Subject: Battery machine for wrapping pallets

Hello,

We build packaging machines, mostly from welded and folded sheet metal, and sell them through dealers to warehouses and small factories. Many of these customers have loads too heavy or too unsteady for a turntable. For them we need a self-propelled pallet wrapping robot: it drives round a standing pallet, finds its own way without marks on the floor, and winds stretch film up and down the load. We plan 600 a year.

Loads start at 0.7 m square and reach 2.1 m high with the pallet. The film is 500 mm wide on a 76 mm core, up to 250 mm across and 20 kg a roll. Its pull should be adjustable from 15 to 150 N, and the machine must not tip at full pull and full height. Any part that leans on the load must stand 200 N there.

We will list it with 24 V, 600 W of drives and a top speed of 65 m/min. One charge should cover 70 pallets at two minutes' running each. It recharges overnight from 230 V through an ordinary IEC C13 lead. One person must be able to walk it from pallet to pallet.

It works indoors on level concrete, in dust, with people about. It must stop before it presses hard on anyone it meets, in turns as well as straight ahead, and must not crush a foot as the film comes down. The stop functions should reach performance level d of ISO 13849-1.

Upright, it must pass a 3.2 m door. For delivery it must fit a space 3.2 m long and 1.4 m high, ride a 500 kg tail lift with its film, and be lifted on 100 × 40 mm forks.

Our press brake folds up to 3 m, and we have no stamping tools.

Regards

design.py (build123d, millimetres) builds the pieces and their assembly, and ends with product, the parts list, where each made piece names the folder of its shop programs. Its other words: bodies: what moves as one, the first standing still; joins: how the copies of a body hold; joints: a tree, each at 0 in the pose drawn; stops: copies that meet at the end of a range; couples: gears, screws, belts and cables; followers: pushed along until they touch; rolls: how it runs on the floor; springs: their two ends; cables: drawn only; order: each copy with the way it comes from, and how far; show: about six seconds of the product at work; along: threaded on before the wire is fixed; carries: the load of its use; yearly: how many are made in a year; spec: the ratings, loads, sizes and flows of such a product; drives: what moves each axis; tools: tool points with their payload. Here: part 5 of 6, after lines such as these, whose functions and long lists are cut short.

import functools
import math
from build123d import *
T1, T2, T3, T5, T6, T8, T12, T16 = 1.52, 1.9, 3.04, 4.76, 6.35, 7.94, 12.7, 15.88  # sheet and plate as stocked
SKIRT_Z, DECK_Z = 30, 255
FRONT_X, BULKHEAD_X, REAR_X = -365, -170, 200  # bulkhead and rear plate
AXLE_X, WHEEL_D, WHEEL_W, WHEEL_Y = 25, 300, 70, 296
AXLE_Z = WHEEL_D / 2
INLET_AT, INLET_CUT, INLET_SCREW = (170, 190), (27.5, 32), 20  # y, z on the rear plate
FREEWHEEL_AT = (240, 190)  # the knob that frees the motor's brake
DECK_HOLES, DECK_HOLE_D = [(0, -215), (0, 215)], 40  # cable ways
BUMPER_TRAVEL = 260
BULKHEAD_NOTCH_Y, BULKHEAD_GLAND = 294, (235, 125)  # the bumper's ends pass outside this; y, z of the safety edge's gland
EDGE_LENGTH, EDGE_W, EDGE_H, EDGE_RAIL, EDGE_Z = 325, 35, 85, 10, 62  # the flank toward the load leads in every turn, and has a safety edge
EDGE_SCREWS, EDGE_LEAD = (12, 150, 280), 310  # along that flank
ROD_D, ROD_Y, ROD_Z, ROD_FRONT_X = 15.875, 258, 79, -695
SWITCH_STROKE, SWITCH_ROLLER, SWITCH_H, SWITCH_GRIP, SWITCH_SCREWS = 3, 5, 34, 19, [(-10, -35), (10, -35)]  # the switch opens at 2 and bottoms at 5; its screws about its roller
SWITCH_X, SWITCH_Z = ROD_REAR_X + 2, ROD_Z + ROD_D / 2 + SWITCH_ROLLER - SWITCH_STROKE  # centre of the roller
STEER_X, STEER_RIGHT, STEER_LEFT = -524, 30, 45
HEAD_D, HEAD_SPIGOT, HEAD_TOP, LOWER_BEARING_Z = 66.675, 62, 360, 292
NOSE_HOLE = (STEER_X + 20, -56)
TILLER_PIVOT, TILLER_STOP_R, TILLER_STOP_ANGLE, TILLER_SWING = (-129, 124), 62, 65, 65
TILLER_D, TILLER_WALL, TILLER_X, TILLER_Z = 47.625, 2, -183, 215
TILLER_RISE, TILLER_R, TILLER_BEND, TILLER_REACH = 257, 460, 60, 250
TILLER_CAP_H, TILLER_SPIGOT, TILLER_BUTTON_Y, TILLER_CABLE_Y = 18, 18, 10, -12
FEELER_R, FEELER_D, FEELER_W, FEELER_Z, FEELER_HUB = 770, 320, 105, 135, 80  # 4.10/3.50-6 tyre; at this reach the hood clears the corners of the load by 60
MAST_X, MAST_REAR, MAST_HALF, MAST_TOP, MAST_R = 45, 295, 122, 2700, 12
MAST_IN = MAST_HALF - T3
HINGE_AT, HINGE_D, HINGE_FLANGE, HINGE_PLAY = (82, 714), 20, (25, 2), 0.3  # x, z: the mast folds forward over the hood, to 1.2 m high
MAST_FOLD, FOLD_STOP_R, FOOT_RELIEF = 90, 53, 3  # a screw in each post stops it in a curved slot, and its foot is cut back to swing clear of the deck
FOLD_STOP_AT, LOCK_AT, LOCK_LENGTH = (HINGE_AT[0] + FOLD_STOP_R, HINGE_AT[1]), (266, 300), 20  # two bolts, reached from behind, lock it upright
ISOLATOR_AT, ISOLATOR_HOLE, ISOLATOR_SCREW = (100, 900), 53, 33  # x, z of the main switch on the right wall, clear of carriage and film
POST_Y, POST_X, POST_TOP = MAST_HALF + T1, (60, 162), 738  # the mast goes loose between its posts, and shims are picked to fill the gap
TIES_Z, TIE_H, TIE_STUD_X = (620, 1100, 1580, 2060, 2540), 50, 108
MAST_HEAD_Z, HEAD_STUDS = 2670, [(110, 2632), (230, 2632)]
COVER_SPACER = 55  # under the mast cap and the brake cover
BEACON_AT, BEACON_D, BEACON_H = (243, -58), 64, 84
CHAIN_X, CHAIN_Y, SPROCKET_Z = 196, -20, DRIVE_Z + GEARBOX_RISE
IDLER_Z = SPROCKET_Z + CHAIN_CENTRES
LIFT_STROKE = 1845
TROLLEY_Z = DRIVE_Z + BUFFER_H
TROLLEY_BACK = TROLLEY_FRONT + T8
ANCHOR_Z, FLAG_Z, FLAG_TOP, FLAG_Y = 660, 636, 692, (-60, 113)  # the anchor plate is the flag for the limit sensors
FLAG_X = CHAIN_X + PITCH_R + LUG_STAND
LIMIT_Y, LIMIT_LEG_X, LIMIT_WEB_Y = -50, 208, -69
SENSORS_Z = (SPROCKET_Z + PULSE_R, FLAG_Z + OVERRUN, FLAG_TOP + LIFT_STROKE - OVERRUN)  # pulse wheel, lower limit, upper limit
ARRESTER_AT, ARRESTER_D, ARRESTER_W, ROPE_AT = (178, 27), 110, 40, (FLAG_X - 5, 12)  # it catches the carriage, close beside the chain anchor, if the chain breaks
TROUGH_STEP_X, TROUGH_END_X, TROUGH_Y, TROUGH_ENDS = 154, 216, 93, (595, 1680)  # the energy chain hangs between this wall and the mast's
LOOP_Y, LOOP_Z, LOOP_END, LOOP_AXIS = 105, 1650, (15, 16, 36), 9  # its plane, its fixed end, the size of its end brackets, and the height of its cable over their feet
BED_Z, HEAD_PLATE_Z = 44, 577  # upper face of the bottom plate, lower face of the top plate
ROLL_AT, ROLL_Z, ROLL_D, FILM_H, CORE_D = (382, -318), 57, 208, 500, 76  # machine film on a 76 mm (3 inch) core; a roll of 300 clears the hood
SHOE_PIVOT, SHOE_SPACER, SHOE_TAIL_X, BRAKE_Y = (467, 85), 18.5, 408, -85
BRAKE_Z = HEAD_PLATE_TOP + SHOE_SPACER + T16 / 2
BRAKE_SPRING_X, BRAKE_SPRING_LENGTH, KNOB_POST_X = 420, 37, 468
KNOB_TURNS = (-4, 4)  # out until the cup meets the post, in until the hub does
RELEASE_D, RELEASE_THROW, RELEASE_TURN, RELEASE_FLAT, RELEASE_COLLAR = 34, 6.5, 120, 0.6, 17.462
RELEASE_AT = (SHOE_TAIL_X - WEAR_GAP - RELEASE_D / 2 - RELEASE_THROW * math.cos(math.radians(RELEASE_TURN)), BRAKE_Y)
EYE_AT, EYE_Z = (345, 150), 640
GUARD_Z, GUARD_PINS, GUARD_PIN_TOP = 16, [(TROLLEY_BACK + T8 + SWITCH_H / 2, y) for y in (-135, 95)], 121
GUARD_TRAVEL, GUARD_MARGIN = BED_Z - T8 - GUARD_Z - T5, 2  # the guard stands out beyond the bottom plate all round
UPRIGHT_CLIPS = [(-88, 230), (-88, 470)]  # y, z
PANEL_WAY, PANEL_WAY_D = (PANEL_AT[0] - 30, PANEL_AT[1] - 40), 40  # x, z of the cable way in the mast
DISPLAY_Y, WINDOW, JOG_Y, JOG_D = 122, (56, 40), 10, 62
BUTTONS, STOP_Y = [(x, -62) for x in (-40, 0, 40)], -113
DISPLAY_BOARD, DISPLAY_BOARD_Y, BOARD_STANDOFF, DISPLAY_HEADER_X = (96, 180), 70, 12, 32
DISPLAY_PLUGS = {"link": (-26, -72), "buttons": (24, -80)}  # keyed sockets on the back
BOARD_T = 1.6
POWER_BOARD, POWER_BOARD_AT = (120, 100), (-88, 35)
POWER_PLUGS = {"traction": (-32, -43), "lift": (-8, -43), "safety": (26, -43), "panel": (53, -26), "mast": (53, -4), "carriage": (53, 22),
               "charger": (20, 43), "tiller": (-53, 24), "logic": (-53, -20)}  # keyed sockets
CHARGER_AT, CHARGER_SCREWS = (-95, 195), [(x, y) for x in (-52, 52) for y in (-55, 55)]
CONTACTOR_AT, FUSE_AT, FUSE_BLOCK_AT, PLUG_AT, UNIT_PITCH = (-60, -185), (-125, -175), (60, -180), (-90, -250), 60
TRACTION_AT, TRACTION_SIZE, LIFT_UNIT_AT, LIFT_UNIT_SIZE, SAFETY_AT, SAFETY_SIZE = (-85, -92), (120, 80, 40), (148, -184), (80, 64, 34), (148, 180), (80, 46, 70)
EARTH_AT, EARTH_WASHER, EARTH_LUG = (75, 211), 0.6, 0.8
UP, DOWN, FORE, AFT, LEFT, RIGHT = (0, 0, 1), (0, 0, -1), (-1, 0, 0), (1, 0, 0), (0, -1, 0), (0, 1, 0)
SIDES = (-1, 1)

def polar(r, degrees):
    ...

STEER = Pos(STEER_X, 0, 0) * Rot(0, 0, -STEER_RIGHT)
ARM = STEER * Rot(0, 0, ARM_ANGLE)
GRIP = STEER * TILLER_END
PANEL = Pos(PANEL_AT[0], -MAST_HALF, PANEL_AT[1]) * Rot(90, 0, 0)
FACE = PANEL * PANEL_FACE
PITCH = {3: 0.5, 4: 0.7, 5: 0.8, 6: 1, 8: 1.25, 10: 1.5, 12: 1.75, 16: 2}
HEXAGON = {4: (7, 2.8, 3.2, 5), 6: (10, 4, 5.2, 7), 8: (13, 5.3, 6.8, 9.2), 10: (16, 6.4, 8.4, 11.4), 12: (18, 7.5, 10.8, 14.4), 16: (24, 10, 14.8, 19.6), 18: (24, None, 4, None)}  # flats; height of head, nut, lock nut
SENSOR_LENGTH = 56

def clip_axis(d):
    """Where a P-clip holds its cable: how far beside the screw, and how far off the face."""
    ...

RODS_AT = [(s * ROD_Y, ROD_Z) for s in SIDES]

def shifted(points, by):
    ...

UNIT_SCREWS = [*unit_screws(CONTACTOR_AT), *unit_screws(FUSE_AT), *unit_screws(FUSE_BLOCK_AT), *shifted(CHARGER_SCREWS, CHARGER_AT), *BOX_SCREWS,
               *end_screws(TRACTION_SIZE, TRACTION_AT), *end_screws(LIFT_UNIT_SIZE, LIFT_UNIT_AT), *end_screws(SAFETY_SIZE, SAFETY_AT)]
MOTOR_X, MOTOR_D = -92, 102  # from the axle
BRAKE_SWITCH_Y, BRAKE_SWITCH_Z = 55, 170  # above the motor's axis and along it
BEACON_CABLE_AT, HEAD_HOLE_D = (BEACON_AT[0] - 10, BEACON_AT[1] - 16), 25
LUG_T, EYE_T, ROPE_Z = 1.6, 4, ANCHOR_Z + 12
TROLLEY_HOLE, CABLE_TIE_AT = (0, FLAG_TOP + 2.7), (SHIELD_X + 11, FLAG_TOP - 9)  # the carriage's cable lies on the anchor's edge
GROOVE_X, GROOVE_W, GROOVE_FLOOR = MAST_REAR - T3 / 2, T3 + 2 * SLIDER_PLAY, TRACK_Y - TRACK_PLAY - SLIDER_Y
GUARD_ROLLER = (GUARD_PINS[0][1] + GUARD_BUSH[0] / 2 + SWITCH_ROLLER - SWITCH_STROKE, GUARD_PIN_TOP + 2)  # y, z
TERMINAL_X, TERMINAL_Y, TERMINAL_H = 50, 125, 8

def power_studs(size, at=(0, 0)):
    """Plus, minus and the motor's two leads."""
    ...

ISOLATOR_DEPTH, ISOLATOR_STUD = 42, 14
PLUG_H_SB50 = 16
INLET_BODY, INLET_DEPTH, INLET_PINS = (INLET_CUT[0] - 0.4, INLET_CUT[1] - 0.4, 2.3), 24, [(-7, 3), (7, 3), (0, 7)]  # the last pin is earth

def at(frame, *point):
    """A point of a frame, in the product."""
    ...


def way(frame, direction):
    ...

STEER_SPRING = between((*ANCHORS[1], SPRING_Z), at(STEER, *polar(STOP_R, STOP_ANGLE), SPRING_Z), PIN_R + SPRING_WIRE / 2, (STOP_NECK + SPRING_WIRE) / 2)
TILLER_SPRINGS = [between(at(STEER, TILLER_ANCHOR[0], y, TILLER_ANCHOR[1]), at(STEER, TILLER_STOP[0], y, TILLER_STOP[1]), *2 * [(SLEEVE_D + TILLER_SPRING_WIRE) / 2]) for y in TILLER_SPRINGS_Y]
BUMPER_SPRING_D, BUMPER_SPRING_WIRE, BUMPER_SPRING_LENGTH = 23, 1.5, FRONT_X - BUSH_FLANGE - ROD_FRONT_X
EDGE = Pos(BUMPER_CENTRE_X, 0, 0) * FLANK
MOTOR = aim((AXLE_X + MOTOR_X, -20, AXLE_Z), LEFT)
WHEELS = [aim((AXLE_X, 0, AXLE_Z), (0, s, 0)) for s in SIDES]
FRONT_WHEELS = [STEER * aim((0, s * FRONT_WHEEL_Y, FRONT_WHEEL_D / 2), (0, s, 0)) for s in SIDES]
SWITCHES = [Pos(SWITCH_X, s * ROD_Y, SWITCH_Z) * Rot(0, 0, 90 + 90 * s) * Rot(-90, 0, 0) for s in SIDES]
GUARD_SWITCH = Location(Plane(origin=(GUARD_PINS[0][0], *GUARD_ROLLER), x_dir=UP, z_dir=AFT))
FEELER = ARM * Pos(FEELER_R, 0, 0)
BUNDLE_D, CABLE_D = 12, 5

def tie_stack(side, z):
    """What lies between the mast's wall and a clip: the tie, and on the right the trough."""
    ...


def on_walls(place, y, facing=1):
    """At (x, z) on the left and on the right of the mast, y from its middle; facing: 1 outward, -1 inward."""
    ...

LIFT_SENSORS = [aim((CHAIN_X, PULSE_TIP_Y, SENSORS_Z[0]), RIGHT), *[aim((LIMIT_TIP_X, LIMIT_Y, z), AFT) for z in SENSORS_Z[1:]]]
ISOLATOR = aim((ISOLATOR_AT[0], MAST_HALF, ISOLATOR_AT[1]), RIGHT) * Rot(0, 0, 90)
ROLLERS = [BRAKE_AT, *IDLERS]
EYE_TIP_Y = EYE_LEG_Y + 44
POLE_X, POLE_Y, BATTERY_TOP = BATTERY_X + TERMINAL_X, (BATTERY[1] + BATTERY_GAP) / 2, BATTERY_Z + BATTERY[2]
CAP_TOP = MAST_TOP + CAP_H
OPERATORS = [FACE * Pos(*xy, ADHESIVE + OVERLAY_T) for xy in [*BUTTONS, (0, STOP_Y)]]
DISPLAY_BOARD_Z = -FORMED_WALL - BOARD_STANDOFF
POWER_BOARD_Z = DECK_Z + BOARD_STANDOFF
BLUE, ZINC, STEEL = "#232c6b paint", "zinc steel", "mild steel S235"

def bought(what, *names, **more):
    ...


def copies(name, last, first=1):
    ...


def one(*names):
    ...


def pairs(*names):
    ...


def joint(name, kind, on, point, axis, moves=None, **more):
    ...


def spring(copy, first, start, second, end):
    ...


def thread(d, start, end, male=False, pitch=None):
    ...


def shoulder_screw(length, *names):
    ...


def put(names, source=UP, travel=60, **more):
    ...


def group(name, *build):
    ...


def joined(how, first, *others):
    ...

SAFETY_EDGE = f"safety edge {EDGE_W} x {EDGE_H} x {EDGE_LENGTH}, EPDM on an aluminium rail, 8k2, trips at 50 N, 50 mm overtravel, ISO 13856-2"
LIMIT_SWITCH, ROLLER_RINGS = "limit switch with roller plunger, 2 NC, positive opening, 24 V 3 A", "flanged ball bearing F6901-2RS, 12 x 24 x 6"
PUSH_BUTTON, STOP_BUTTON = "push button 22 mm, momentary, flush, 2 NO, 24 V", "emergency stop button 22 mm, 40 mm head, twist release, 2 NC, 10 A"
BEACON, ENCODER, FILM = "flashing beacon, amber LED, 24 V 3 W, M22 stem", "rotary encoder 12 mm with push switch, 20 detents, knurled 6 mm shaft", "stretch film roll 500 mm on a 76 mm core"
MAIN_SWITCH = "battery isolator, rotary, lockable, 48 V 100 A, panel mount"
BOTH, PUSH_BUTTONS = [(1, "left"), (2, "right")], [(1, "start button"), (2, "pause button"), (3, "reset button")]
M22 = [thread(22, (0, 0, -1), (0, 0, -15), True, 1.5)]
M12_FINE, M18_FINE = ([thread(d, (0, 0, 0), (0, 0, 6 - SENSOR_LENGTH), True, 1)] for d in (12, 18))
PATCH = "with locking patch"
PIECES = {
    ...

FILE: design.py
    **bought("reversing controller for a DC motor, 24 V, limited to 20 A, with braking, an enable for each direction and two limit inputs", "Lift controller", material="aluminium", finish="aluminium", grams=200),
    **bought("configurable safety controller, 18 to 32 V 3 W, 10 ms, two-channel and 8k2 inputs, 5 safe and 4 signal outputs, monitored reset, PL d", "Safety unit", material="PC", finish="yellow plastic", grams=220),
    **bought(MAIN_SWITCH, "Isolator", material="pa6", finish="yellow plastic", grams=150),
    **bought(MAIN_SWITCH, "Isolator knob", material="pa6", finish="#d8401e plastic", grams=30),
    **bought("pull knob with twist lock and Bowden cable, M12 x 1 ferrule", "Freewheel knob", material="pa6", finish="black plastic", grams=90, threads=[thread(12, (0, 0, 0), (0, 0, -20), True, 1)]),
    **bought("battery charger 230 V in, 24 V 12 A out, with interlock contact", "Charger", material="aluminium", finish="aluminium", grams=1600),
    **bought("DC contactor, 24 V coil, 80 A", "Contactor", material="pa6", finish="black plastic", grams=380),
    **bought("fuse holder with 50 A strip fuse, 32 V", "Fuse holder", material="pa6", finish="black plastic", grams=60),
    **bought("covered fuse block, 32 V, with blade fuses of 5 A, 15 A and 25 A", "Fuse block", material="pa6", finish="black plastic", grams=70),
    **bought("battery disconnect plug, keyed, 2 poles, 50 A, mated pair", "Battery plug", material="PC", finish="red plastic", grams=70),
    **bought("mains inlet IEC 60320 C14, screw flange, 250 V 10 A, with fuse T 4 A in its drawer", "Mains inlet", material="pa6", finish="black plastic", grams=18),
    **bought(LIMIT_SWITCH, "Bumper switch", "Guard switch", material="pa6", finish="grey plastic", grams=70),
    **bought(LIMIT_SWITCH, "Bumper switch plunger", "Guard switch plunger", material="steel", finish="steel", grams=8),
    **bought("inductive sensor M12 x 1, 8 mm, PNP, normally closed, 24 V", "Lift sensor", material="brass", finish="chrome", grams=25, threads=M12_FINE),
    **bought("inductive sensor M12 x 1, 4 mm, flush, PNP, 24 V", "Pulse sensor", material="brass", finish="chrome", grams=25, threads=M12_FINE),
    **bought(SAFETY_EDGE, "Safety edge", material="rubber", finish="black rubber", grams=330),
    **bought(SAFETY_EDGE, "Safety edge rail", material="aluminium", finish="black paint", grams=130, threads=[thread(5, (x, 0, 0), (x, 0, EDGE_RAIL)) for x in EDGE_SCREWS]),
    **bought("diffuse photoelectric sensor M18 x 1, 1 m, PNP, 24 V", "Photocell", material="brass", finish="chrome", grams=55, threads=M18_FINE),
    **bought("sealed push button M12 x 0.75, momentary, 1 NO, 24 V", "Travel button", material="pa6", finish="grey plastic", grams=6, threads=[thread(12, (0, 0, 0), (0, 0, -14), True, 0.75)]),
    **bought(BEACON, "Beacon base", material="ABS", finish="black plastic", grams=50, threads=M22),
    **bought(BEACON, "Beacon lens", material="PC", finish="#e0701a plastic", grams=45),
    **bought(PUSH_BUTTON, "Push button body", material="pa6", finish="chrome", grams=12, threads=M22),
    **bought(PUSH_BUTTON, "Push button cap", material="PC", finish="#c8d0d4 plastic", grams=3),
    **bought(PUSH_BUTTON, "Push button contacts", material="pa6", finish="grey plastic", grams=19),
    **bought(STOP_BUTTON, "Stop button body", material="pa6", finish="yellow plastic", grams=14, threads=M22),
    **bought(STOP_BUTTON, "Stop button head", material="pa6", finish="#d8401e plastic", grams=14),
    **bought(STOP_BUTTON, "Stop button contacts", material="pa6", finish="grey plastic", grams=28),
    **bought("ring nut M22 x 1.5", "Button nut", "Beacon nut", material="pa6", finish="grey plastic", threads=[thread(22, (0, 0, 0), (0, 0, 5), pitch=1.5)]),
    **bought("colour TFT display module, SPI, 5 V 0.4 W", "Display", material="glass", finish="#141a30 plastic", grams=40),
    **bought(ENCODER, "Encoder", "Encoder shaft", material="zinc", finish="steel", grams=3),

    **bought(f"ISO4017 M10x20 {PATCH}", "Axle bolt", "Fork tube bolt", "Mast bolt", finish=ZINC), **bought(f"ISO4017 M10x25 {PATCH}", "Spindle bolt"), **bought(f"ISO4017 M10x65 {PATCH}", "Tension screw"), **bought("ISO4017 M12x65", "Idler bolt"),
    **bought(f"ISO4017 M8x16 {PATCH}", "Carriage bolt"), **bought("ISO4762 M3x25", "Battery plug screw"), **bought(f"ISO4762 M4x8 {PATCH}", "Bush screw", "Chain lug screw"), **bought(f"ISO4762 M4x12 {PATCH}", "Guard bush screw"),
    **bought(f"ISO4762 M4x25 {PATCH}", "Switch screw", "Guard switch screw"), **bought(f"ISO4762 M5x8 {PATCH}", "Release stop screw"), **bought("ISO4762 M5x10", "Deck screw", "Earth screw", "Isolator screw"),
    **bought("ISO4762 M5x12", "Hood screw"), **bought(f"ISO4762 M6x16 {PATCH}", "Pulse wheel screw"), **bought(f"ISO4762 M6x20 {PATCH}", "Gearmotor bolt"), **bought(f"ISO4762 M6x25 {PATCH}", "Slider screw"),
    **bought(f"ISO4762 M8x10 {PATCH}", "Rope eye screw"), **bought(f"ISO4762 M8x16 {PATCH}", "Top plate bolt"), **bought(f"ISO4762 M8x20 {PATCH}", "Rod screw", "Arrester screw", "Stay screw"),
    **bought(f"ISO4762 M10x10 {PATCH}", "Spring guide"), **bought(f"ISO4762 M10x120 {PATCH}", "Weight bolt"),
    **bought("ISO10642 M3x8", "Inlet screw"), **bought("ISO7380 M3x8", "Display board screw", "Power board screw"), **bought(f"ISO7380 M4x8 {PATCH}", "Sensor bracket screw"), **bought(f"ISO7380 M4x12 {PATCH}", "Loop end screw"),
    **bought(f"ISO7380 M5x8 {PATCH}", "Release screw"), **bought(f"ISO7380 M5x10 {PATCH}", "Shield screw", "Photocell bracket screw", "Cap screw", "Brake cover screw", "Tiller cap screw", "Upright clip screw"),
    **bought(f"ISO7380 M5x10 {PATCH}", "Cover screw", finish=BLUE), **bought(f"ISO7380 M5x16 {PATCH}", "Safety edge screw", finish=ZINC), **bought(f"ISO7380 M6x16 {PATCH}", "Guard screw"),
    **bought(f"ISO7380 M8x16 {PATCH}", "Feeler screw", "Spindle screw"), **bought(f"ISO7380 M8x50 {PATCH}", "Arm bolt"), **bought("ISO7380 M8x65", "Tiller bolt", finish=ZINC),
    **bought(f"ISO7380 M10x16 {PATCH}", "Fold stop screw", finish=ZINC), **bought(f"ISO7380 M10x25 {PATCH}", "Hinge screw", finish=ZINC),
    **bought(f"ISO7380 M10x20 {PATCH}", "Front wheel screw", finish=ZINC), **bought(f"ISO7380 M10x25 {PATCH}", "Wheel screw", finish="blackened steel"),
    **bought("ISO7380 M5x30", "Upper panel screw", finish=ZINC), **bought("ISO7380 M5x60", "Lower panel screw", finish=ZINC),
    **bought(f"ISO4026 M6x10 {PATCH}", "Sprocket set screw"), **bought(f"ISO4026 M8x8 {PATCH}", "Collar set screw"), **bought("ROD M8x260", "Battery rod"), **bought("STUD M6x20", "Mast stud", "Foot stud", finish=BLUE),
    **bought("ISO10511 M4", "Loop end nut"), **bought("ISO7040 M6", "Mast nut", "Foot nut"), **bought("ISO7040 M8", "Tiller nut", "Battery nut"), **bought("ISO7040 M10", "Pivot nut", "Tiller anchor nut"), **bought("ISO7040 M12", "Idler nut"), **bought("ISO7040 M16", "Post nut"),
    **bought("ISO4032 M10", "Tension nut"), **bought("ISO4035 M10", "Tension lock nut", "Shoe pivot nut"), **bought("ISO4035 M12x1", "Lift sensor nut", "Freewheel nut"),
    **bought("sensor nut M18 x 1, 24 across flats, 4 thick", "Photocell nut", material="brass", finish="chrome", threads=[thread(18, (0, 0, 0), (0, 0, HEXAGON[18][2]), pitch=1)]),
    **bought("self-clinching nut M10, for a 14 mm hole", "Mast post nut", material="steel", finish=ZINC, threads=[thread(10, (0, 0, -2.2), (0, 0, 7.5))]),
    **bought("CLINCH M5", "Cover nut", "Panel nut", "Shield nut", "Hood nut", "Isolator nut"), **bought("ISO7089 M16", "Post washer"),
    **bought("large washer 10.5 x 44 x 3", "Wheel washer", material="steel", finish="blackened steel"),
    **shoulder_screw(30, "Spring anchor pin"), **shoulder_screw(35, "Shoe pivot"), **shoulder_screw(70, "Tiller pivot"), **shoulder_screw(90, "Tiller stop pin"), **shoulder_screw(90, "Tiller anchor pin"),
    **{name: {"bought": what, "material": "steel", "finish": ZINC} for what, *names in [
        ("parallel key 8 x 7 x 50, DIN 6885", "Wheel key"), ("parallel key 6 x 6 x 22, DIN 6885", "Lift key"), ("large washer 10.5 x 46 x 3", "Front wheel washer"), ("large washer 8.4 x 24 x 2, ISO 7093", "Feeler washer", "Spindle washer"),
        ("large washer 5.3 x 15 x 1.2, ISO 7093", "Release washer"), ("thick washer 10.5 x 30 x 4", "Weight washer"), ("spacer sleeve 12.2 x 15 x 20", "Tiller spring sleeve"), ("spacer sleeve 12.2 x 20 x 18.5", "Shoe spacer"),
        ("spacer sleeve 12.2 x 15 x 31", "Anchor sleeve"), ("spacer sleeve 12.2 x 22 x 12", "Idler spacer"), ("serrated washer 5.3 x 10, DIN 6798", "Earth washer"), ("spring pin 4 x 30, ISO 8752", "Drum pin", "Release lever pin"), ("spring pin 4 x 24, ISO 8752", "Release cam pin"),
        ("spring pin 4 x 20, ISO 8752", "Guard stop pin"), ("spring pin 5 x 30, ISO 8752", "Release stop pin"), ("spring pin 6 x 16, ISO 8752", "Top plate dowel"), ("spring pin 6 x 28, ISO 8752", "Rod pin"),
        ("spring pin 8 x 30, ISO 8752", "Weight dowel"), ("washer 10.5 x 25 x 2", "Fold stop washer")] for name in names},
    **bought("hexagon standoff M3 x 12, male and female", "Power board standoff", material="brass", finish="brass", threads=[thread(3, (0, 0, 0), (0, 0, -6), True), thread(3, (0, 0, BOARD_STANDOFF), (0, 0, BOARD_STANDOFF - 8))]),
    **bought("hexagon standoff M5 x 55, 10 across flats, male and female", "Cap spacer", "Brake cover spacer", material="steel", finish=ZINC,
             threads=[thread(5, (0, 0, 0), (0, 0, -7), True), thread(5, (0, 0, COVER_SPACER), (0, 0, COVER_SPACER - 10))]),
    **bought("bond-on standoff M3 x 12", "Display board standoff", material="brass", finish="brass", threads=[thread(3, (0, 0, BOARD_STANDOFF), (0, 0, BOARD_STANDOFF - 8))]),
}


def counted(counts):
    return [copy for name, last in counts.items() for copy in copies(name, last)]


BODIES = {
    "frame": one("Front plate"),
    **{f"{side} wheel": [f"{name}-{k}" for name in ("Axle shaft", "Wheel key", "Drive wheel centre", "Drive tyre", "Wheel disc", "Wheel washer", "Wheel screw")] for k, side in BOTH},
    "bumper": [*one("Bumper facing", "Bumper band", "Safety edge", "Safety edge rail"), *pairs("Bumper rod", "Bumper lug", "Rod screw", "Rod pin"), *copies("Safety edge screw", 3)],
    **{f"{side} bumper switch": [f"Bumper switch plunger-{k}"] for k, side in BOTH},
    "steering": [*one("Steering seat", "Steering post", "Front axle", "Post washer", "Post nut", "Stop post", "Steering stop ring", "Tiller anchor pin", "Tiller anchor nut", "Feeler arm", "Arm plug", "Feeler pin", "Feeler washer", "Feeler screw"),
                 *pairs("Steering cheek", "Anchor sleeve", "Tiller spring", "Head bearing inner ring", "Front wheel washer", "Front wheel screw", "Feeler collar", "Collar set screw"), *copies("Arm spacer", 3), *copies("Arm bolt", 3)],
    **{f"{side} front wheel": [f"Front wheel centre-{k}", f"Front tyre-{k}"] for k, side in BOTH},
    "tiller": [*one("Tiller front plate", "Tiller tube", "Tiller cap", "Tiller cap screw", "Tiller bung", "Tiller pivot", "Tiller stop pin"),
               *pairs("Tiller side plate", "Tiller grip", "Travel button", "Pivot nut", "Tiller spring sleeve"), *copies("Tiller sleeve", 3), *copies("Tiller bolt", 3), *copies("Tiller nut", 3)],
    "feeler wheel": one("Feeler rim", "Feeler tyre"),
    "mast": [*one("Mast left", "Mast right", "Mast cover", "Mast head", "Mast foot", "Mast cap", "Panel grommet", "Head grommet", "Lower left shield", "Upper left shield", "Beacon base", "Beacon lens", "Beacon nut",
                  "Lift gearmotor", "Lift chain", "Idler hanger", "Idler spacer", "Idler inner ring", "Idler bolt", "Idler nut", "Fall arrester", "Sensor bracket", "Pulse sensor", "Cable trough", "Loop end", "Isolator",
                  "Panel housing", "Display overlay", "Button plate", "Stop button body", "Stop button contacts", "Display board", "Display", "Encoder"),
             *pairs("Hinge bush", "Hinge screw", "Right shield", "Tension screw", "Tension nut", "Tension lock nut", "Arrester screw", "Lift buffer", "Limit bracket", "Lift sensor", "Loop end screw", "Loop end nut",
                    "Isolator screw", "Isolator nut", "Upper panel post", "Lower panel post", "Upper panel screw", "Lower panel screw"),
             *counted({"Mast tie": 5, "Cover nut": 5, "Cover screw": 5, "Mast stud": 14, "Mast nut": 14, "Foot stud": 4, "Foot nut": 4, "Mast post nut": 4, "Bundle clip": 4, "Cable clip": 4, "Panel nut": 4,
                       "Shield nut": 12, "Shield screw": 12, "Cap spacer": 3, "Cap screw": 3, "Gearmotor bolt": 4, "Sensor bracket screw": 6, "Lift sensor nut": 6,
                       "Push button body": 3, "Push button contacts": 3, "Button nut": 4, "Display board standoff": 4, "Display board screw": 4})],
    **{f"{side} mast bolt": [f"Mast bolt-{k}"] for k, side in BOTH},
    "lift sprocket": one("Lift shaft", "Lift key", "Lift sprocket", "Sprocket set screw", "Pulse wheel", "Pulse wheel screw"),
    "top sprocket": one("Idler sprocket"),
    "carriage": [*one("Trolley", "Trolley gland", "Cable tie", "Chain anchor", "Anchor plate", "Rope eye", "Rope eye screw", "Carriage upright", "Carriage bottom plate", "Carriage top plate", "Frame stay", "Shoe spacer", "Shoe pivot", "Shoe pivot nut",
                      "Knob post", "Brake cover", "Blanking plug", "Photocell bracket", "Photocell", "Spindle", "Spindle bolt", "Spindle washer", "Spindle screw", "Brake spring", "Release spring", "Guard switch"),
                 *pairs("Chain lug", "Top plate bolt", "Top plate dowel", "Stay screw", "Release stop screw", "Photocell bracket screw", "Photocell nut", "Guard bush", "Guard switch screw", "Upright clip", "Upright clip screw"),
                 *[copy for name in ("Chain lug screw", "Slider", "Carriage bolt", "Brake cover spacer", "Brake cover screw") for copy in copies(name, 4)],
                 *[copy for name in ("Slider sleeve", "Slider screw", "Guard bush screw") for copy in copies(name, 8)], *copies("Roller bearing outer ring", 6), "Loop end-2", *copies("Loop end screw", 4, 3)],
    "brake roller": [*one("Brake roller tube", "Brake roller sleeve", "Brake roller foot", "Brake roller head", "Brake drum", "Drum pin"), *pairs("Roller bearing inner ring")],
    "entry roller": ["Idler roller-1", *copies("Roller bearing inner ring", 4, 3)],
    "exit roller": ["Idler roller-2", *copies("Roller bearing inner ring", 6, 5)],
    "film roll": one("Lower core plug", "Film core", "Film roll"),
    "upper plug": one("Upper core plug"),
    "brake shoe": one("Brake shoe", "Brake lining", "Spring guide"),
    "brake knob": one("Brake knob", "Spring cup"),
    "release lever": one("Release shaft", "Release cam", "Release cam pin", "Release lever", "Release lever pin", "Release stop pin", "Release washer", "Release screw"),
    "guard": [*one("Guard plate", "Guard pad"), *pairs("Guard pin", "Guard stop pin", "Guard screw")],
    "guard switch": one("Guard switch plunger"),
    "main switch": one("Isolator knob"),
    "stop button": one("Stop button head"),
    **{name: [f"Push button cap-{k}"] for k, name in PUSH_BUTTONS},
    "jog wheel": one("Encoder shaft", "Jog wheel"),
}

WALLS = one("Side wall", "Right side wall")
SHIELDS = [*one("Lower left shield", "Upper left shield"), *pairs("Right shield")]
JOINS = [
    *joined("weld", "Front plate-1", *WALLS, *one("Battery shelf", "Nose plate", "Spring lug", "Buffer post")),
    *joined("weld", "Bulkhead-1", *WALLS, *pairs("Side member"), *one("Battery shelf", "Deck")),
    *joined("weld", "Battery shelf-1", *WALLS),
    *joined("weld", "Deck-1", *pairs("Side member", "Mast post"), "Rear plate-1"),
    *joined("weld", "Rear plate-1", *pairs("Side member")),
    *[[wall, f"Hood tab-{k}", "weld"] for k, wall in enumerate(WALLS, 1)],
    *joined("weld", "Nose plate-1", "Steering head-1"),
    *[[f"Fork tube-{k}", f"Fork tube end-{k}", "weld"] for k, _ in BOTH],
    *joined("weld", "Bumper band-1", *pairs("Bumper lug")),
    *joined("weld", "Steering seat-1", *pairs("Steering cheek"), *one("Steering post", "Stop post")),
    *joined("weld", "Front axle-1", *pairs("Steering cheek")),
    *joined("weld", "Tiller front plate-1", *pairs("Tiller side plate")),
    *joined("weld", "Tiller tube-1", *pairs("Tiller grip"), *copies("Tiller sleeve", 3)),
    *joined("weld", "Chain anchor-1", *one("Trolley", "Anchor plate")),
    *joined("weld", "Carriage upright-1", "Carriage bottom plate-1"),
    *joined("weld", "Carriage top plate-1", "Knob post-1"),
    *joined("press", "Brake roller tube-1", *one("Brake roller foot", "Brake roller head")),
    *[[f"{rod}-{k}", f"{pin}-{k}", "press"] for k, _ in BOTH for rod, pin in (("Bumper rod", "Rod pin"), ("Guard pin", "Guard stop pin"))],
    *[[f"Slider-{(k + 1) // 2}", f"Slider sleeve-{k}", "press"] for k in range(1, 9)],
    *joined("press", "Steering head-1", *pairs("Head bearing outer ring")),
    *joined("press", "Steering post-1", *pairs("Head bearing inner ring")),
    *joined("press", "Stop post-1", "Steering stop ring-1"),
    *joined("press", "Tiller tube-1", "Tiller bung-1"),
    *[[wall, grommet, "press"] for wall, *grommets in (("Deck-1", *pairs("Deck grommet")), one("Mast left", "Panel grommet"), one("Mast head", "Head grommet"))
      for grommet in grommets],  # they are folded in, and their lips hold them
    *[[f"Battery-{(k + 1) // 2}", f"Terminal cap-{k}", "press"] for k in range(1, 5)],
    *joined("press", "Mains inlet-1", "Inlet boot-1"),
    *joined("linked", "Chain anchor-1", "Cable tie-1"),
    *joined("press", "Feeler arm-1", "Arm plug-1"),
    *joined("press", "Mast left-1", *copies("Mast stud", 7), *pairs("Foot stud", "Mast post nut"), *copies("Panel nut", 4)),
    *joined("press", "Mast right-1", *copies("Mast stud", 14, 8), *copies("Foot stud", 4, 3), *copies("Mast post nut", 4, 3), *pairs("Isolator nut")),
    *joined("press", "Nose plate-1", *pairs("Weight dowel")),
    *[[f"Mast tie-{k}", f"Cover nut-{k}", "press"] for k in range(1, 6)],
    *[[shield, nut, "press"] for k, shield in enumerate(SHIELDS) for nut in copies("Shield nut", 3 * k + 3, 3 * k + 1)],
    *[[plate, dowel, "press"] for plate in one("Carriage upright", "Carriage top plate") for dowel in pairs("Top plate dowel")],
    *joined("press", "Release shaft-1", "Release stop pin-1"),
    *joined("press", "Brake cover-1", "Blanking plug-1"),

    *[[shaft, f"Roller bearing inner ring-{k}", "press"] for k, shaft in enumerate([*one("Brake roller foot", "Brake roller head"), *sorted(2 * pairs("Idler roller"))], 1)],
    *[[f"{pin}-1", f"{holder}-1", "press"] for pin, *holders in (("Drum pin", "Brake drum", "Brake roller head"), ("Release cam pin", "Release cam", "Release shaft"), ("Release lever pin", "Release lever", "Release shaft")) for holder in holders],
    *joined("rests", "Film core-1", "Lower core plug-1"),
    *joined("press", "Encoder shaft-1", "Jog wheel-1"),
    *[[f"Hood foot-{(k + 1) // 2}", f"Hood nut-{k}", "press"] for k in (1, 2, 3, 4)],
    *joined("glue", "Front plate-1", *pairs("Battery pad")),
    *[[wall, f"Battery side pad-{k}", "glue"] for k, wall in enumerate(WALLS, 1)],
    *[[f"Bumper bush-{k + 2}", f"Rebound buffer-{k}", "glue"] for k, _ in BOTH],
    *joined("glue", "Bumper band-1", "Bumper facing-1"),
    *joined("glue", "Guard plate-1", "Guard pad-1"),
    *joined("glue", "Brake roller tube-1", "Brake roller sleeve-1"),
    *joined("glue", "Brake shoe-1", "Brake lining-1"),
    *joined("glue", "Hood-1", *one("Left nose lens", "Right nose lens"), *pairs("Hood foot")),
    *joined("glue", "Panel housing-1", *one("Display overlay", "Button plate"), *pairs("Upper panel post", "Lower panel post"), *copies("Display board standoff", 4)),
    *joined("solder", "Display board-1", *one("Display", "Encoder")),
]

STEER_RANGE, SHOE_LIFT, STOP_STROKE, BUTTON_STROKE = STEER_RIGHT + STEER_LEFT, 1.5, 5, 4
FRONT, BACK = way(FACE, UP), way(FACE, DOWN)
BOLT_OUT = 360 * math.ceil(LOCK_LENGTH / PITCH[10])
JOINTS = [
    *[joint(f"{side} wheel", "hinge", "frame", at(place, 0, 0, WHEEL_Y), LEFT) for (_, side), place in zip(BOTH, WHEELS)],
    joint("bumper", "slide", "frame", (FRONT_X, 0, ROD_Z), AFT, range=[0, BUMPER_TRAVEL]),
    *[joint(f"{side} bumper switch", "slide", "frame", at(place, 0, 0, 0), way(place, LEFT), range=[0, SWITCH_STROKE + 1]) for (_, side), place in zip(BOTH, SWITCHES)],
    joint("steering", "hinge", "frame", (STEER_X, 0, LOWER_BEARING_Z), UP, range=[0, STEER_RANGE]),
    *[joint(f"{side} front wheel", "hinge", "steering", at(place, 0, 0, 0), way(STEER, LEFT)) for (_, side), place in zip(BOTH, FRONT_WHEELS)],
    joint("tiller", "hinge", "steering", at(STEER, TILLER_PIVOT[0], 0, TILLER_PIVOT[1]), way(STEER, LEFT), range=[0, TILLER_SWING], holds_by="hand"),
    joint("feeler wheel", "hinge", "steering", at(FEELER, 0, 0, FEELER_Z), UP),
    joint("fold", "hinge", "frame", (HINGE_AT[0], 0, HINGE_AT[1]), LEFT, moves="mast", range=[0, MAST_FOLD], holds_by=["Mast bolt-1", "Mast post-1"],
          after={"tiller": TILLER_SWING, **{f"{side} mast bolt": BOLT_OUT for _, side in BOTH}}),
    *[joint(f"{side} mast bolt", "screw", "mast", at(place, 0, 0, 0), way(place, UP), pitch=PITCH[10], range=[0, BOLT_OUT], comes_out=True) for (_, side), place in zip(BOTH, on_walls(LOCK_AT, POST_Y))],
    joint("lift", "slide", "mast", (GROOVE_X, 0, TROLLEY_Z), UP, moves="carriage", range=[0, LIFT_STROKE]),
    joint("lift sprocket", "hinge", "mast", (CHAIN_X, CHAIN_Y, SPROCKET_Z), LEFT),
    joint("top sprocket", "hinge", "mast", (CHAIN_X, CHAIN_Y, IDLER_Z), LEFT),
    *[joint(name, "hinge", "carriage", (*xy, BED_Z), UP) for name, xy in zip(("brake roller", "entry roller", "exit roller", "upper plug"), [*ROLLERS, ROLL_AT])],
    joint("film roll", "hinge", "carriage", (*ROLL_AT, BED_Z), UP, lifts_off=True),
    joint("brake shoe", "hinge", "carriage", (*SHOE_PIVOT, BRAKE_Z), UP, range=[0, SHOE_LIFT]),
    joint("brake knob", "screw", "carriage", (KNOB_POST_X, BRAKE_Y, BRAKE_Z), FORE, pitch=PITCH[10], range=[360 * turns for turns in KNOB_TURNS]),
    joint("release lever", "hinge", "carriage", (*RELEASE_AT, HEAD_PLATE_Z), UP, range=[-RELEASE_TURN, 0], holds_by=one("Release spring", "Release washer")),
    joint("guard", "slide", "carriage", (*GUARD_PINS[0], BED_Z), UP, range=[0, GUARD_TRAVEL], holds_by="load"),
    joint("guard switch", "slide", "carriage", at(GUARD_SWITCH, 0, 0, 0), way(GUARD_SWITCH, LEFT), range=[0, SWITCH_STROKE + 1]),
    joint("main switch", "hinge", "mast", at(ISOLATOR, 0, 0, 0), RIGHT, range=[0, 90], holds_by=one("Isolator knob", "Isolator")),
    joint("stop button", "slide", "mast", at(OPERATORS[3], 0, 0, 0), BACK, range=[0, STOP_STROKE], holds_by=["Stop button head-1", "Stop button body-1"]),
    *[joint(name, "slide", "mast", at(OPERATORS[k - 1], 0, 0, 0), BACK, range=[0, BUTTON_STROKE], holds_by=[f"Push button cap-{k}", f"Push button body-{k}"]) for k, name in PUSH_BUTTONS],
    joint("jog wheel", "hinge", "mast", at(FACE, 0, JOG_Y, 0), FRONT),
]
STOPS = [{"joint": name, "at": value, "between": meeting} for name, value, *meeting in [
    ("bumper", 0, "Rod pin-1", "Rebound buffer-1"), ("bumper", BUMPER_TRAVEL, "Bumper rod-1", "Bumper buffer-1"),
    ("fold", 0, "Mast left-1", "Deck-1"), ("fold", MAST_FOLD, "Mast left-1", "Fold stop screw-1"),
    ("steering", 0, "Feeler arm-1", "Steering buffer-1"), ("steering", STEER_RANGE, "Steering stop ring-1", "Nose plate-1"),
    ("tiller", 0, "Tiller stop pin-1", "Steering cheek-1"), ("tiller", TILLER_SWING, "Tiller stop pin-1", "Steering cheek-1"),
    ("lift", 0, "Slider-1", "Lift buffer-1"), ("lift", LIFT_STROKE, "Slider-4", "Lift buffer-2"),
    ("brake knob", 360 * KNOB_TURNS[0], "Spring cup-1", "Knob post-1"), ("brake knob", 360 * KNOB_TURNS[1], "Brake knob-1", "Knob post-1"),
    ("release lever", 0, "Release stop pin-1", "Release stop screw-1"), ("release lever", -RELEASE_TURN, "Release stop pin-1", "Release stop screw-2"),
    ("guard", 0, "Guard stop pin-1", "Guard bush-1"), ("guard", GUARD_TRAVEL, "Guard plate-1", "Carriage bottom plate-1")]]
SPRINGS = [
    spring("Steering spring-1", "frame", STEER_SPRING[0], "steering", STEER_SPRING[1]),
    *[spring(f"Tiller spring-{k}", "steering", start, "tiller", end) for k, (start, end, _) in enumerate(TILLER_SPRINGS, 1)],
    *[spring(f"Bumper spring-{k}", "bumper", (ROD_FRONT_X, *rod), "frame", (ROD_FRONT_X + BUMPER_SPRING_LENGTH, *rod)) for k, rod in enumerate(RODS_AT, 1)],
    spring("Brake spring-1", "brake shoe", (BRAKE_SPRING_X, BRAKE_Y, BRAKE_Z), "brake knob", (BRAKE_SPRING_X + BRAKE_SPRING_LENGTH, BRAKE_Y, BRAKE_Z)),
]


def cable(d, colour, *corners, bend=None):
    """A cable along its corners, each rounded to a bend; a corner is a point of the frame, or (body, point)."""
    corners = [(c[0], Vector(c[1])) if isinstance(c[0], str) else ("frame", Vector(c)) for c in corners]
    runs = [b - a for (_, a), (_, b) in zip(corners, corners[1:])]
    points = [(*corners[0], runs[0])]
    for (body, corner), before, after in zip(corners[1:], runs, runs[1:]):
        setback = (bend or 3.3 * d) * math.tan(math.radians(before.get_angle(after)) / 2)
        points += [(body, corner - before.normalized() * setback, before), (body, corner + after.normalized() * setback, after)] if setback > 1 else [(body, corner, after)]
    points.append((*corners[-1], runs[-1]))
    return {"d": d, "finish": colour if colour == "steel" else f"{colour} rubber", "through": [[body, tuple(point), tuple(run.normalized())] for body, point, run in points]}


def socket(name, height, pole=(0, 0)):
    """The first two corners of a cable that rises from a socket of the power board."""
    (x, y), = shifted(shifted([pole], POWER_PLUGS[name]), POWER_BOARD_AT)
    return [(x, y, POWER_BOARD_Z + BOARD_T + 8), (x, y, height)]


def rising(place, foot, height):
    """The first two corners of a cable that rises from a terminal at (x, y); turned round, its last two."""
    return [(*place, foot), (*place, height)]


def level(corners, *places):
    """Goes on from the last corner through places (x, y) at its height."""
    return [*corners, *[(x, y, corners[-1][2]) for x, y in places]]


def on(body, frame, *points):
    return [(body, at(frame, *point)) for point in points]


def in_mast(*corners):
    return [corner if isinstance(corner[0], str) else ("mast", corner) for corner in corners]


TRUNK_X, RISER_X, SLACK_X, SLACK_Z = 4, 38, -120, (440, 520)  # cables run across the deck ahead of the mast, and enter it through loops that let it fold


def folding(corners, lane, x, *inside):
    """Goes on from the last corner up a loop at y = lane, into the mast as far as x, and through the corners `inside`."""
    low, high = SLACK_Z
    return [*level(corners, (RISER_X, lane)), (RISER_X, lane, low), (SLACK_X, lane, low + 10), (SLACK_X, lane, high), *in_mast((x, lane, high), *inside)]


def clipped(side, z, d, off=(0, 0)):
    """Two corners that lead a cable up through a clip in the mast; off: its place in the bundle."""
    reach, stand = clip_axis(d)
    return [(TIE_STUD_X - reach + off[0], side * (MAST_IN - tie_stack(side, z) - stand) + off[1], z + dz) for dz in (-30, 30)]


def bundled(ties, off):
    """Up the left wall of the mast through the clips of so many ties, clear of the nut between the first two."""
    first, *others = [clipped(-1, z, BUNDLE_D, off) for z in TIES_Z[:ties]]
    x, y, _ = first[0]
    return [*first, (x, y + 6, HINGE_AT[1]), *[corner for clip in others for corner in clip]]


def display_plug(name, below):
    x, y = DISPLAY_PLUGS[name]
    return at(FACE, x, y + DISPLAY_BOARD_Y, DISPLAY_BOARD_Z - BOARD_T - below)


def terminal(k, x, y, z=-47):
    return at(OPERATORS[k], x, y, z)


POLE_Z = BATTERY_TOP + TERMINAL_H
PLUS_POLE, MINUS_POLE = [(POLE_X, s * (POLE_Y + TERMINAL_Y)) for s in SIDES]
(PLUG_X, PLUG_Y), PLUG_Z, STUD_Z = PLUG_AT, DECK_Z + PLUG_H_SB50 / 2, DECK_Z + 74
LIVE_STUD, LOAD_STUD = shifted([(12, 0), (-12, 0)], CONTACTOR_AT)
FUSE_IN, FUSE_OUT = shifted([(0, -13), (0, 13)], FUSE_AT)
LEFT_WAY, RIGHT_WAY = DECK_HOLES
FUSES = {name: shifted([(x, -14), (x, 14)], FUSE_BLOCK_AT) for name, x in (("logic", -14), ("charger", 0), ("lift", 14))}
FUSE_Z, EYE_TAIL = DECK_Z + 28, (EYE_AT[0], EYE_TIP_Y - SENSOR_LENGTH, EYE_Z)
TRACTION_STUDS, TRACTION_Z = power_studs(TRACTION_SIZE, TRACTION_AT), DECK_Z + TRACTION_SIZE[2] + TERMINAL_H
LIFT_STUDS, LIFT_UNIT_Z = power_studs(LIFT_UNIT_SIZE, LIFT_UNIT_AT), DECK_Z + LIFT_UNIT_SIZE[2] + TERMINAL_H
TRACTION_PINS, LIFT_PINS = (shifted([(x, size[1] / 2 - 10) for x in range(-12, 13, 6)], place) for size, place in ((TRACTION_SIZE, TRACTION_AT), (LIFT_UNIT_SIZE, LIFT_UNIT_AT)))
SAFETY_OUT, SAFETY_IN = (shifted([(x, s * 14) for x in range(-30, 31, pitch)], SAFETY_AT) for s, pitch in zip(SIDES, (12, 10)))
SAFETY_Z = DECK_Z + SAFETY_SIZE[2] + TERMINAL_H
ISOLATOR_OUT, ISOLATOR_IN = (at(ISOLATOR, s * ISOLATOR_STUD, 0, -ISOLATOR_DEPTH - 16) for s in SIDES)
MOTOR_AT_X, BRAKE_LEVER_Y, SWITCH_TAIL = AXLE_X + MOTOR_X, -222.5, -78
CLIP_REACH, CLIP_STAND = clip_axis(CABLE_D)
TILLER_RUN = [(TILLER_X + TILLER_R - x, 0, TILLER_Z + TILLER_RISE + z) for x, z in (polar(TILLER_R, angle) for angle in range(0, TILLER_BEND + 1, 10))]
LOOP_X, LOOP_FOOT = (TROUGH_STEP_X + LOOP_AXIS, FLAG_X - LOOP_AXIS), TROUGH_ENDS[0] + 12
LOOP_BEND = (LOOP_X[1] - LOOP_X[0]) / 2 - 0.5
LOOP = in_mast((LOOP_X[0], LOOP_Y, LOOP_Z - LOOP_END[2] / 2), (LOOP_X[0], LOOP_Y, LOOP_FOOT), ("carriage", (LOOP_X[1], LOOP_Y, LOOP_FOOT)), ("carriage", (LOOP_X[1], LOOP_Y, ANCHOR_Z - LOOP_END[2] / 2)))
CABLES = [
    # battery, fuse, plug, main switch, contactor and traction controller
    cable(7, "black", *rising((POLE_X, TERMINAL_Y - POLE_Y), POLE_Z, POLE_Z + 38), *rising((POLE_X, POLE_Y - TERMINAL_Y), POLE_Z, POLE_Z + 38)[::-1]),
    cable(7, "red", *level([(*PLUS_POLE, POLE_Z + 3.5)], (FUSE_IN[0], PLUS_POLE[1]), FUSE_IN), (*FUSE_IN, FUSE_Z)),
    cable(7, "red", *rising(FUSE_OUT, FUSE_Z, 315), (-160, PLUG_Y + 8, 315), *level([(-160, PLUG_Y + 8, PLUG_Z)], (PLUG_X - 40, PLUG_Y + 8))),
    cable(7, "black", *level([(*MINUS_POLE, POLE_Z + 3.5)], (-166, MINUS_POLE[1]), (-166, PLUG_Y - 8)), *level([(-166, PLUG_Y - 8, PLUG_Z)], (PLUG_X - 40, PLUG_Y - 8))),
    *[cable(7, "red", *folding(corners, lane, stud[0], (stud[0], lane, stud[2]), stud)) for corners, lane, stud in (
        (level([(PLUG_X + 40, PLUG_Y + 8, PLUG_Z)], (22, PLUG_Y + 8), (22, -135), (RISER_X, -95)), 6, ISOLATOR_IN),
        ([*level(rising(LIVE_STUD, STUD_Z, 372), (-2, -158)), *level([(-2, -158, PLUG_Z + 10)], (RISER_X, -110))], -8, ISOLATOR_OUT))],
    cable(7, "red", *level(rising(LOAD_STUD, STUD_Z, 360), TRACTION_STUDS[0]), (*TRACTION_STUDS[0], TRACTION_Z)),
    cable(7, "black", (PLUG_X + 40, PLUG_Y - 8, PLUG_Z), *level(rising((-22, PLUG_Y - 8), PLUG_Z, 384), TRACTION_STUDS[1]), (*TRACTION_STUDS[1], TRACTION_Z)),
    # traction motor, its brake, the Bowden cable that frees it, and the switch that reports this
    *[cable(5.5, colour, *level(rising(stud, TRACTION_Z, 336), (4 * s, LEFT_WAY[1] + 4)), (4 * s, LEFT_WAY[1] + 4, 226), (MOTOR_AT_X, -130 + 8 * s, 226), (MOTOR_AT_X, -130 + 8 * s, AXLE_Z + MOTOR_D / 2))
      for s, colour, stud in zip(SIDES, ("red", "black"), TRACTION_STUDS[2:])],
    cable(4, "grey", *level(rising(TRACTION_PINS[4], TRACTION_Z, 324), (-10, -100), (-10, LEFT_WAY[1])), (-10, LEFT_WAY[1], 205), (MOTOR_AT_X + 25, -210, 205), (MOTOR_AT_X + 25, -210, AXLE_Z + 35.6)),
    cable(4, "yellow", *level(rising(SAFETY_IN[6], SAFETY_Z, 401), (TRUNK_X, 150), (TRUNK_X, LEFT_WAY[1] - 5)), (TRUNK_X, LEFT_WAY[1] - 5, AXLE_Z + BRAKE_SWITCH_Y + 8),
          *[at(MOTOR, x, BRAKE_SWITCH_Y + 8, BRAKE_SWITCH_Z) for x in (50, 15)]),
    cable(5, "black", *level([(REAR_X - 40, *FREEWHEEL_AT)], (125, FREEWHEEL_AT[0])), *level([(125, 150, 232)], (125, -170), (MOTOR_AT_X, -170), (MOTOR_AT_X, BRAKE_LEVER_Y))),
    # lift controller and motor
    cable(4, "red", *level(rising(LOAD_STUD, STUD_Z, 352), (-60, -215), FUSES["lift"][0]), (*FUSES["lift"][0], FUSE_Z)),
    cable(4, "red", *level(rising(FUSES["lift"][1], FUSE_Z, 315), LIFT_STUDS[0]), (*LIFT_STUDS[0], LIFT_UNIT_Z)),
    cable(4, "black", *level(rising(LIFT_STUDS[1], LIFT_UNIT_Z, 392), TRACTION_STUDS[1]), (*TRACTION_STUDS[1], TRACTION_Z)),
    *[cable(4, colour, *folding(level(rising(stud, LIFT_UNIT_Z, 330 + k), (TRUNK_X, -146), (TRUNK_X, 22 + k)), 22 + k, 90, *level([(90, 45 + k, SPROCKET_Z + 240)], (CHAIN_X - 80, 45 + k))))
      for k, colour, stud in zip((0, 6), ("red", "black"), LIFT_STUDS[2:])],
    # control supply, mains and charger
    cable(2.5, "red", *level(rising(LIVE_STUD, STUD_Z, 343), FUSES["logic"][0]), (*FUSES["logic"][0], FUSE_Z)),
    cable(2.5, "red", *level(socket("logic", 290, (0, -2)), (-165, 13), (-165, -125)), *level([(-110, -145, 346)], FUSES["logic"][1]), (*FUSES["logic"][1], FUSE_Z)),
    cable(2.5, "black", *level(socket("logic", 294, (0, 2)), (-161, 17), (-161, -60)), *level([(-140, -95, 320)], TRACTION_STUDS[1]), (*TRACTION_STUDS[1], TRACTION_Z)),
    cable(7, "black", *level([(REAR_X - INLET_DEPTH, INLET_AT[0], INLET_AT[1] + 2.7)], (60, INLET_AT[0])), (4, RIGHT_WAY[1], 205), *level([(4, RIGHT_WAY[1], 295)], (CHARGER_AT[0] + 45, RIGHT_WAY[1]))),
    cable(2.5, "#9cc030", *level([(REAR_X - INLET_DEPTH - 8, INLET_AT[0], INLET_AT[1] + 8)], (60, INLET_AT[0])), (8, RIGHT_WAY[1] - 8, 215), *level([(8, RIGHT_WAY[1] - 8, 275)], (30, EARTH_AT[1])),
          *level([(42, EARTH_AT[1], DECK_Z + EARTH_WASHER + 2)], (EARTH_AT[0] - 17.8, EARTH_AT[1]))),
    cable(4, "red", *level(rising(FUSE_OUT, FUSE_Z, 400), FUSES["charger"][0]), (*FUSES["charger"][0], FUSE_Z)),
    cable(4, "red", (CHARGER_AT[0] - 20, CHARGER_AT[1] - 75, 290), *level(rising((CHARGER_AT[0] - 20, 102), 290, 410), (20, -150), FUSES["charger"][1]), (*FUSES["charger"][1], FUSE_Z)),
    cable(4, "black", (CHARGER_AT[0] - 20, CHARGER_AT[1] + 75, 290), *level(rising((CHARGER_AT[0] - 20, 288), 290, POLE_Z + 28), MINUS_POLE), (*MINUS_POLE, POLE_Z)),
    cable(3, "grey", *level(socket("charger", 308), (-6, 78), (-6, 150), (CHARGER_AT[0] + 45, 150))),
    # from the power board to the three controllers, and from the safety unit to the contactor and the four enable inputs
    cable(4, "grey", *level(socket("traction", 300), (-12, -8)), *level([(-12, -44, 330)], TRACTION_PINS[3]), (*TRACTION_PINS[3], TRACTION_Z)),
    cable(4, "grey", *level(socket("lift", 306), (TRUNK_X, -8), (TRUNK_X, -140)), *level([(100, -140, 320)], LIFT_PINS[0]), (*LIFT_PINS[0], LIFT_UNIT_Z)),
    cable(6, "grey", *level(socket("safety", 312), (TRUNK_X, -2), (TRUNK_X, 140)), *level([(80, 150, 355)], SAFETY_OUT[0]), (*SAFETY_OUT[0], SAFETY_Z)),
    cable(4, "grey", *level(socket("carriage", 304), (0, 57), (0, 146)), *level([(70, 175, 352)], SAFETY_IN[0]), (*SAFETY_IN[0], SAFETY_Z)),
    cable(4, "yellow", *level(rising(SAFETY_OUT[1], SAFETY_Z, 365), (TRUNK_X, 144), (TRUNK_X, -140)), *level([(TRUNK_X, CONTACTOR_AT[1], 300)], (CONTACTOR_AT[0] + 22, CONTACTOR_AT[1]))),
    *[cable(4, "yellow", *level(rising(out, SAFETY_Z, z), (TRUNK_X, 144), pin), (*pin, TRACTION_Z)) for out, pin, z in zip(SAFETY_OUT[2:4], TRACTION_PINS[1::-1], (371, 377))],
    *[cable(4, "yellow", *level(rising(out, SAFETY_Z, z), (out[0], 138), (TRUNK_X, 138), (TRUNK_X, -135), (pin[0], -135), pin), (*pin, LIFT_UNIT_Z)) for out, pin, z in zip(SAFETY_OUT[4:], LIFT_PINS[1:3], (354, 359))],
    # bumper switches, safety edge and tiller
    *[cable(5, "yellow", *level(rising(pin, SAFETY_Z, 383), *run, (0, s * 224)), *level([(0, s * 224, 236)], (SWITCH_X, s * ROD_Y)), at(place, 0, SWITCH_TAIL, 0))
      for s, place, pin, run in zip(SIDES, SWITCHES, SAFETY_IN[1:], ([(0, 150)], []))],
    cable(4, "yellow", *level(rising(SAFETY_IN[5], SAFETY_Z, 407), (-8, RIGHT_WAY[1] - 6)), *level([(-8, RIGHT_WAY[1] - 6, 226)], (-130, BULKHEAD_GLAND[0])),
          *level([(-130, *BULKHEAD_GLAND)], (BULKHEAD_X - 50, BULKHEAD_GLAND[0])), (-290, 315, 90), *on("bumper", EDGE, (EDGE_LEAD, 0, -24), (EDGE_LEAD, 0, 0))),
    cable(CABLE_D, "black", *level(socket("tiller", 300), (-160, 59)), *level([(-160, 110, 405)], (-330, 110), NOSE_HOLE), (*NOSE_HOLE, 232), *on("steering", STEER, (-50, -40, 226), *[(-108, TILLER_CABLE_Y, z) for z in (226, 147)]),
          *on("tiller", STEER, *[(x, TILLER_CABLE_Y, z) for x, z in ((TILLER_X, 147), (TILLER_X, 240), (TILLER_X, 340))], *TILLER_RUN), *on("tiller", GRIP, (0, 0, TILLER_REACH - 70))),
    *[cable(4, "black", *on("tiller", GRIP, (0, 0, TILLER_REACH - 70), *[(0, s * TILLER_BUTTON_Y, TILLER_REACH + TILLER_CAP_H - z) for z in (50, 22)])) for s in SIDES],
    # panel, beacon and the lift's sensors
    cable(5, "grey", *folding(level(socket("panel", 294), (TRUNK_X, 9), (TRUNK_X, -58)), -58, 70, *bundled(2, (2.6, 2)), (94.6, -70, 1300),
                              *level([(94.6, -70, PANEL_WAY[1] + 8)], (PANEL_WAY[0], -70), (PANEL_WAY[0], -MAST_HALF - 6)), display_plug("link", 24), display_plug("link", 6))),
    cable(4, "yellow", *folding(level(rising(SAFETY_IN[3], SAFETY_Z, 389), (TRUNK_X, 144), (TRUNK_X, -68)), -68, 70, *bundled(2, (2.1, -2.6)), (94.1, -80, 1300),
                                *level([(94.1, -80, PANEL_WAY[1] - 8)], (PANEL_WAY[0], -80), (PANEL_WAY[0], -MAST_HALF - 6)), at(PANEL, -20, -108, 5), terminal(3, -7, 0, -53), terminal(3, -7, 0))),
    cable(2.5, "yellow", *in_mast(terminal(3, 14.5, 0, -38), terminal(3, BUTTONS[2][0], 0, -38), terminal(2, 0, -19, -38))),
    *[cable(4, "grey", *in_mast(display_plug("buttons", 6), display_plug("buttons", 21.5), terminal(k, 0, 36, -38), terminal(k, 0, 19, -38))) for k in range(3)],
    cable(CABLE_D, "grey", *folding(level(socket("mast", 300), (TRUNK_X, 31), (TRUNK_X, -78)), -78, 70, *bundled(4, (-2.6, 2)), *clipped(-1, TIES_Z[4], CABLE_D),
                                    (150, -80, 2610), (*BEACON_CABLE_AT, 2625), (*BEACON_CABLE_AT, MAST_HEAD_Z + 8), (*BEACON_AT, CAP_TOP - 28), (*BEACON_AT, CAP_TOP - 16))),
    cable(4, "grey", *folding(level(socket("mast", 318), (TRUNK_X, 31), (TRUNK_X, -38)), -38, 80, *level([(90, -92, SENSORS_Z[0])], (140, -112), (CHAIN_X, -112)), at(LIFT_SENSORS[0], 0, 0, -SENSOR_LENGTH))),
    *[cable(4, "grey", *folding(level(rising(pin, LIFT_UNIT_Z, height), (pin[0], -135), (TRUNK_X, -135), (TRUNK_X, lane)), lane, x, *rise, (130, LIMIT_Y, z), at(place, 0, 0, -SENSOR_LENGTH)))
      for pin, place, z, height, lane, x, rise in zip(LIFT_PINS[3:], LIFT_SENSORS[1:], SENSORS_Z[1:], (342, 348), (-28, -48), (130, 70), ([], [*bundled(4, (-2.1, -2.6)), (130, LIMIT_Y, 2440)]))],
    # to the carriage: the energy chain, the cable in it and its branch to the guard switch, and the arrester's rope
    cable(10, "black", *LOOP, bend=LOOP_BEND),
    cable(CABLE_D, "black", *folding(level(rising(SAFETY_IN[4], SAFETY_Z, 395), (TRUNK_X, 144), (TRUNK_X, 42)), 42, 70, *clipped(1, TIES_Z[0], CABLE_D), (95.5, 100, HINGE_AT[1]),
                                     *[(62, 104, ISOLATOR_AT[1] + dz) for dz in (-70, 70)], *clipped(1, TIES_Z[1], CABLE_D), *clipped(1, TIES_Z[2], CABLE_D),
                                     (95.5, LOOP_Y, TROUGH_ENDS[1] + 45), (LOOP_X[0], LOOP_Y, TROUGH_ENDS[1] + 45), *LOOP[1:3]),
          *on("carriage", Location(), (LOOP_X[1], LOOP_Y, 725), (FLAG_X + T5 / 2, 72, 725), (FLAG_X + T5 / 2, 55, TROLLEY_HOLE[1]), (FLAG_X + T5 / 2, *TROLLEY_HOLE), (350, *TROLLEY_HOLE),
              (EYE_AT[0], 70, 690), (EYE_AT[0], 115, EYE_Z + 16), (EYE_AT[0], 140, EYE_Z), EYE_TAIL)),
    cable(CABLE_D, "black", *on("carriage", Location(), EYE_TAIL, (EYE_AT[0], 138, EYE_Z), (315, 140, 610), (315, 140, 560), (330, 85, 545),
                                *[(TROLLEY_BACK + T8 + CLIP_STAND, UPRIGHT_CLIPS[0][0] - CLIP_REACH, z) for z in (490, 190)], (GUARD_PINS[0][0], -20, 170), (GUARD_PINS[0][0], -20, GUARD_ROLLER[1]), at(GUARD_SWITCH, 0, SWITCH_TAIL, 0))),
    cable(4, "steel", ("mast", (*ROPE_AT, MAST_HEAD_Z - T6 - ARRESTER_D / 2 - 19)), ("carriage", (*ROPE_AT, ROPE_Z + 40))),
]


def bearings(roller):
    """They are pressed onto the roller's journals by their inner rings."""
    return [put([f"Roller bearing outer ring-{k}", f"Roller bearing inner ring-{k}"], end, 70) for k, end in ((2 * roller - 1, DOWN), (2 * roller, UP))]


FLANKS = [(1, LEFT), (2, RIGHT)]
STEER_FLANKS = [(k, way(STEER, flank)) for k, flank in FLANKS]
TO_LEFT, TO_RIGHT, TO_FORE, TO_AFT = (way(STEER, direction) for direction in (LEFT, RIGHT, FORE, AFT))
ORDER = [
    {"put": ["Front plate-1"]},
    put("Battery shelf-1", AFT), put("Bulkhead-1", AFT), *[put(wall, flank) for wall, flank in zip(WALLS, (LEFT, RIGHT))], put(pairs("Side member"), AFT), put("Rear plate-1", AFT),
    put("Deck-1"), put("Buffer post-1", FORE), put("Nose plate-1"), put("Steering head-1"), put("Spring lug-1", FORE), put(pairs("Hood tab")), put(pairs("Mast post")),
    {"put": copies("Bumper bush", 4, 3), "path": [(-45, 0, 0), (0, 0, -80)]}, put(copies("Bush screw", 16, 9), FORE, 15), put(pairs("Rebound buffer"), AFT, 20), put(pairs("Bumper bush"), FORE, 45), put(copies("Bush screw", 8), FORE, 15),
    put(pairs("Deck grommet"), UP, 15), put("Nose gland-1", UP, 15), put("Bulkhead gland-1", FORE, 15), put(pairs("Bumper buffer"), FORE, 15), put("Steering buffer-1", FORE, 30),

    put(one("Head bearing outer ring", "Head bearing inner ring"), DOWN), put(["Head bearing outer ring-2", "Head bearing inner ring-2"]),
    group("steering", {"put": ["Steering seat-1"]}, put(one("Steering post", "Stop post")), put(pairs("Steering cheek"), DOWN), put("Front axle-1", TO_LEFT, 180),
          put("Anchor sleeve-1", TO_LEFT), put("Anchor sleeve-2", TO_AFT, 110), put("Tiller anchor pin-1", TO_LEFT, 110), put("Tiller anchor nut-1", TO_RIGHT, 20),
          put(["Front wheel centre-2", "Front tyre-2"], TO_RIGHT, 70), put("Front wheel washer-2", TO_RIGHT), put("Front wheel screw-2", TO_RIGHT, 30),
          put("Steering stop ring-1"), put(copies("Arm spacer", 3)), put("Feeler arm-1"), put(copies("Arm bolt", 3)), put("Arm plug-1", way(ARM, AFT), 20)),
    put("@steering", DOWN, 360), put("Post washer-1"), put("Post nut-1"), put("Spring anchor pin-1"), put("Steering spring-1", FORE, 25),
    put(pairs("Weight dowel"), UP, 20), put("Counterweight-1", UP, 130), put(pairs("Weight washer")), put(pairs("Weight bolt"), UP, 130),

    group("bumper", {"put": ["Bumper band-1"]}, put(pairs("Bumper lug"), UP, 80), put(pairs("Bumper rod"), AFT), put(pairs("Rod screw"), FORE, 25), put("Bumper facing-1", UP, 120),
          put(one("Safety edge", "Safety edge rail"), way(EDGE, UP)), put(copies("Safety edge screw", 3), way(EDGE, DOWN), 18), put(pairs("Bumper spring"), AFT, 620)),
    put("@bumper", FORE, 300),
    *[step for k, inward in ((1, RIGHT), (2, LEFT)) for step in (put(f"Rod pin-{k}", inward, 35), put([f"Bumper switch-{k}", f"Bumper switch plunger-{k}"], inward), put(copies("Switch screw", 2 * k, 2 * k - 1), inward, 45))],

    put([*one("Transaxle case", "Traction motor", "Freewheel switch"), *pairs("Axle shaft")], DOWN, 220), put(pairs("Axle shim"), DOWN, 180), put(copies("Axle bolt", 4), LEFT, 30), put(copies("Axle bolt", 8, 5), RIGHT, 30), put(pairs("Wheel key"), AFT, 20),
    *[step for k, flank in FLANKS for step in (put([f"Drive wheel centre-{k}", f"Drive tyre-{k}"], flank, 90), put(f"Wheel disc-{k}", flank), put(f"Wheel washer-{k}", flank), put(f"Wheel screw-{k}", flank, 30))],
    *[step for k, side in BOTH for step in (group(f"{side} fork tube", {"put": [f"Fork tube-{k}"]}, put(f"Fork tube end-{k}", FORE)), put(f"@{side} fork tube", AFT, 570))], put(copies("Fork tube bolt", 4), FORE, 22),

    put(copies("Power board standoff", 4)), put("Power board-1"), put(copies("Power board screw", 4)), put(one("Board cover", "Charger", "Contactor", "Fuse holder", "Fuse block", "Battery plug", "Traction controller"), UP, 80),
    put([*copies("Deck screw", len(UNIT_SCREWS) - 4), *pairs("Battery plug screw")], UP, 30), put("Mains inlet-1", AFT, 30), put(pairs("Inlet screw"), AFT, 15), put("Inlet boot-1", FORE, 30),
    put("Freewheel knob-1", AFT), put("Freewheel nut-1", FORE, 40),
    put("Earth washer-1"), put("Earth terminal-1"), put("Earth screw-1", UP, 15),

    group("gearmotor", {"put": one("Lift gearmotor", "Lift shaft")}, put("Lift key-1", AFT, 15), put("Lift sprocket-1", LEFT), put("Sprocket set screw-1", AFT, 20), put("Pulse wheel-1", LEFT), put("Pulse wheel screw-1", LEFT, 20)),
    group("lift drive", {"put": ["Mast foot-1"]}, put("@gearmotor"), put(copies("Gearmotor bolt", 4), UP, 22), put("Lift buffer-1")),
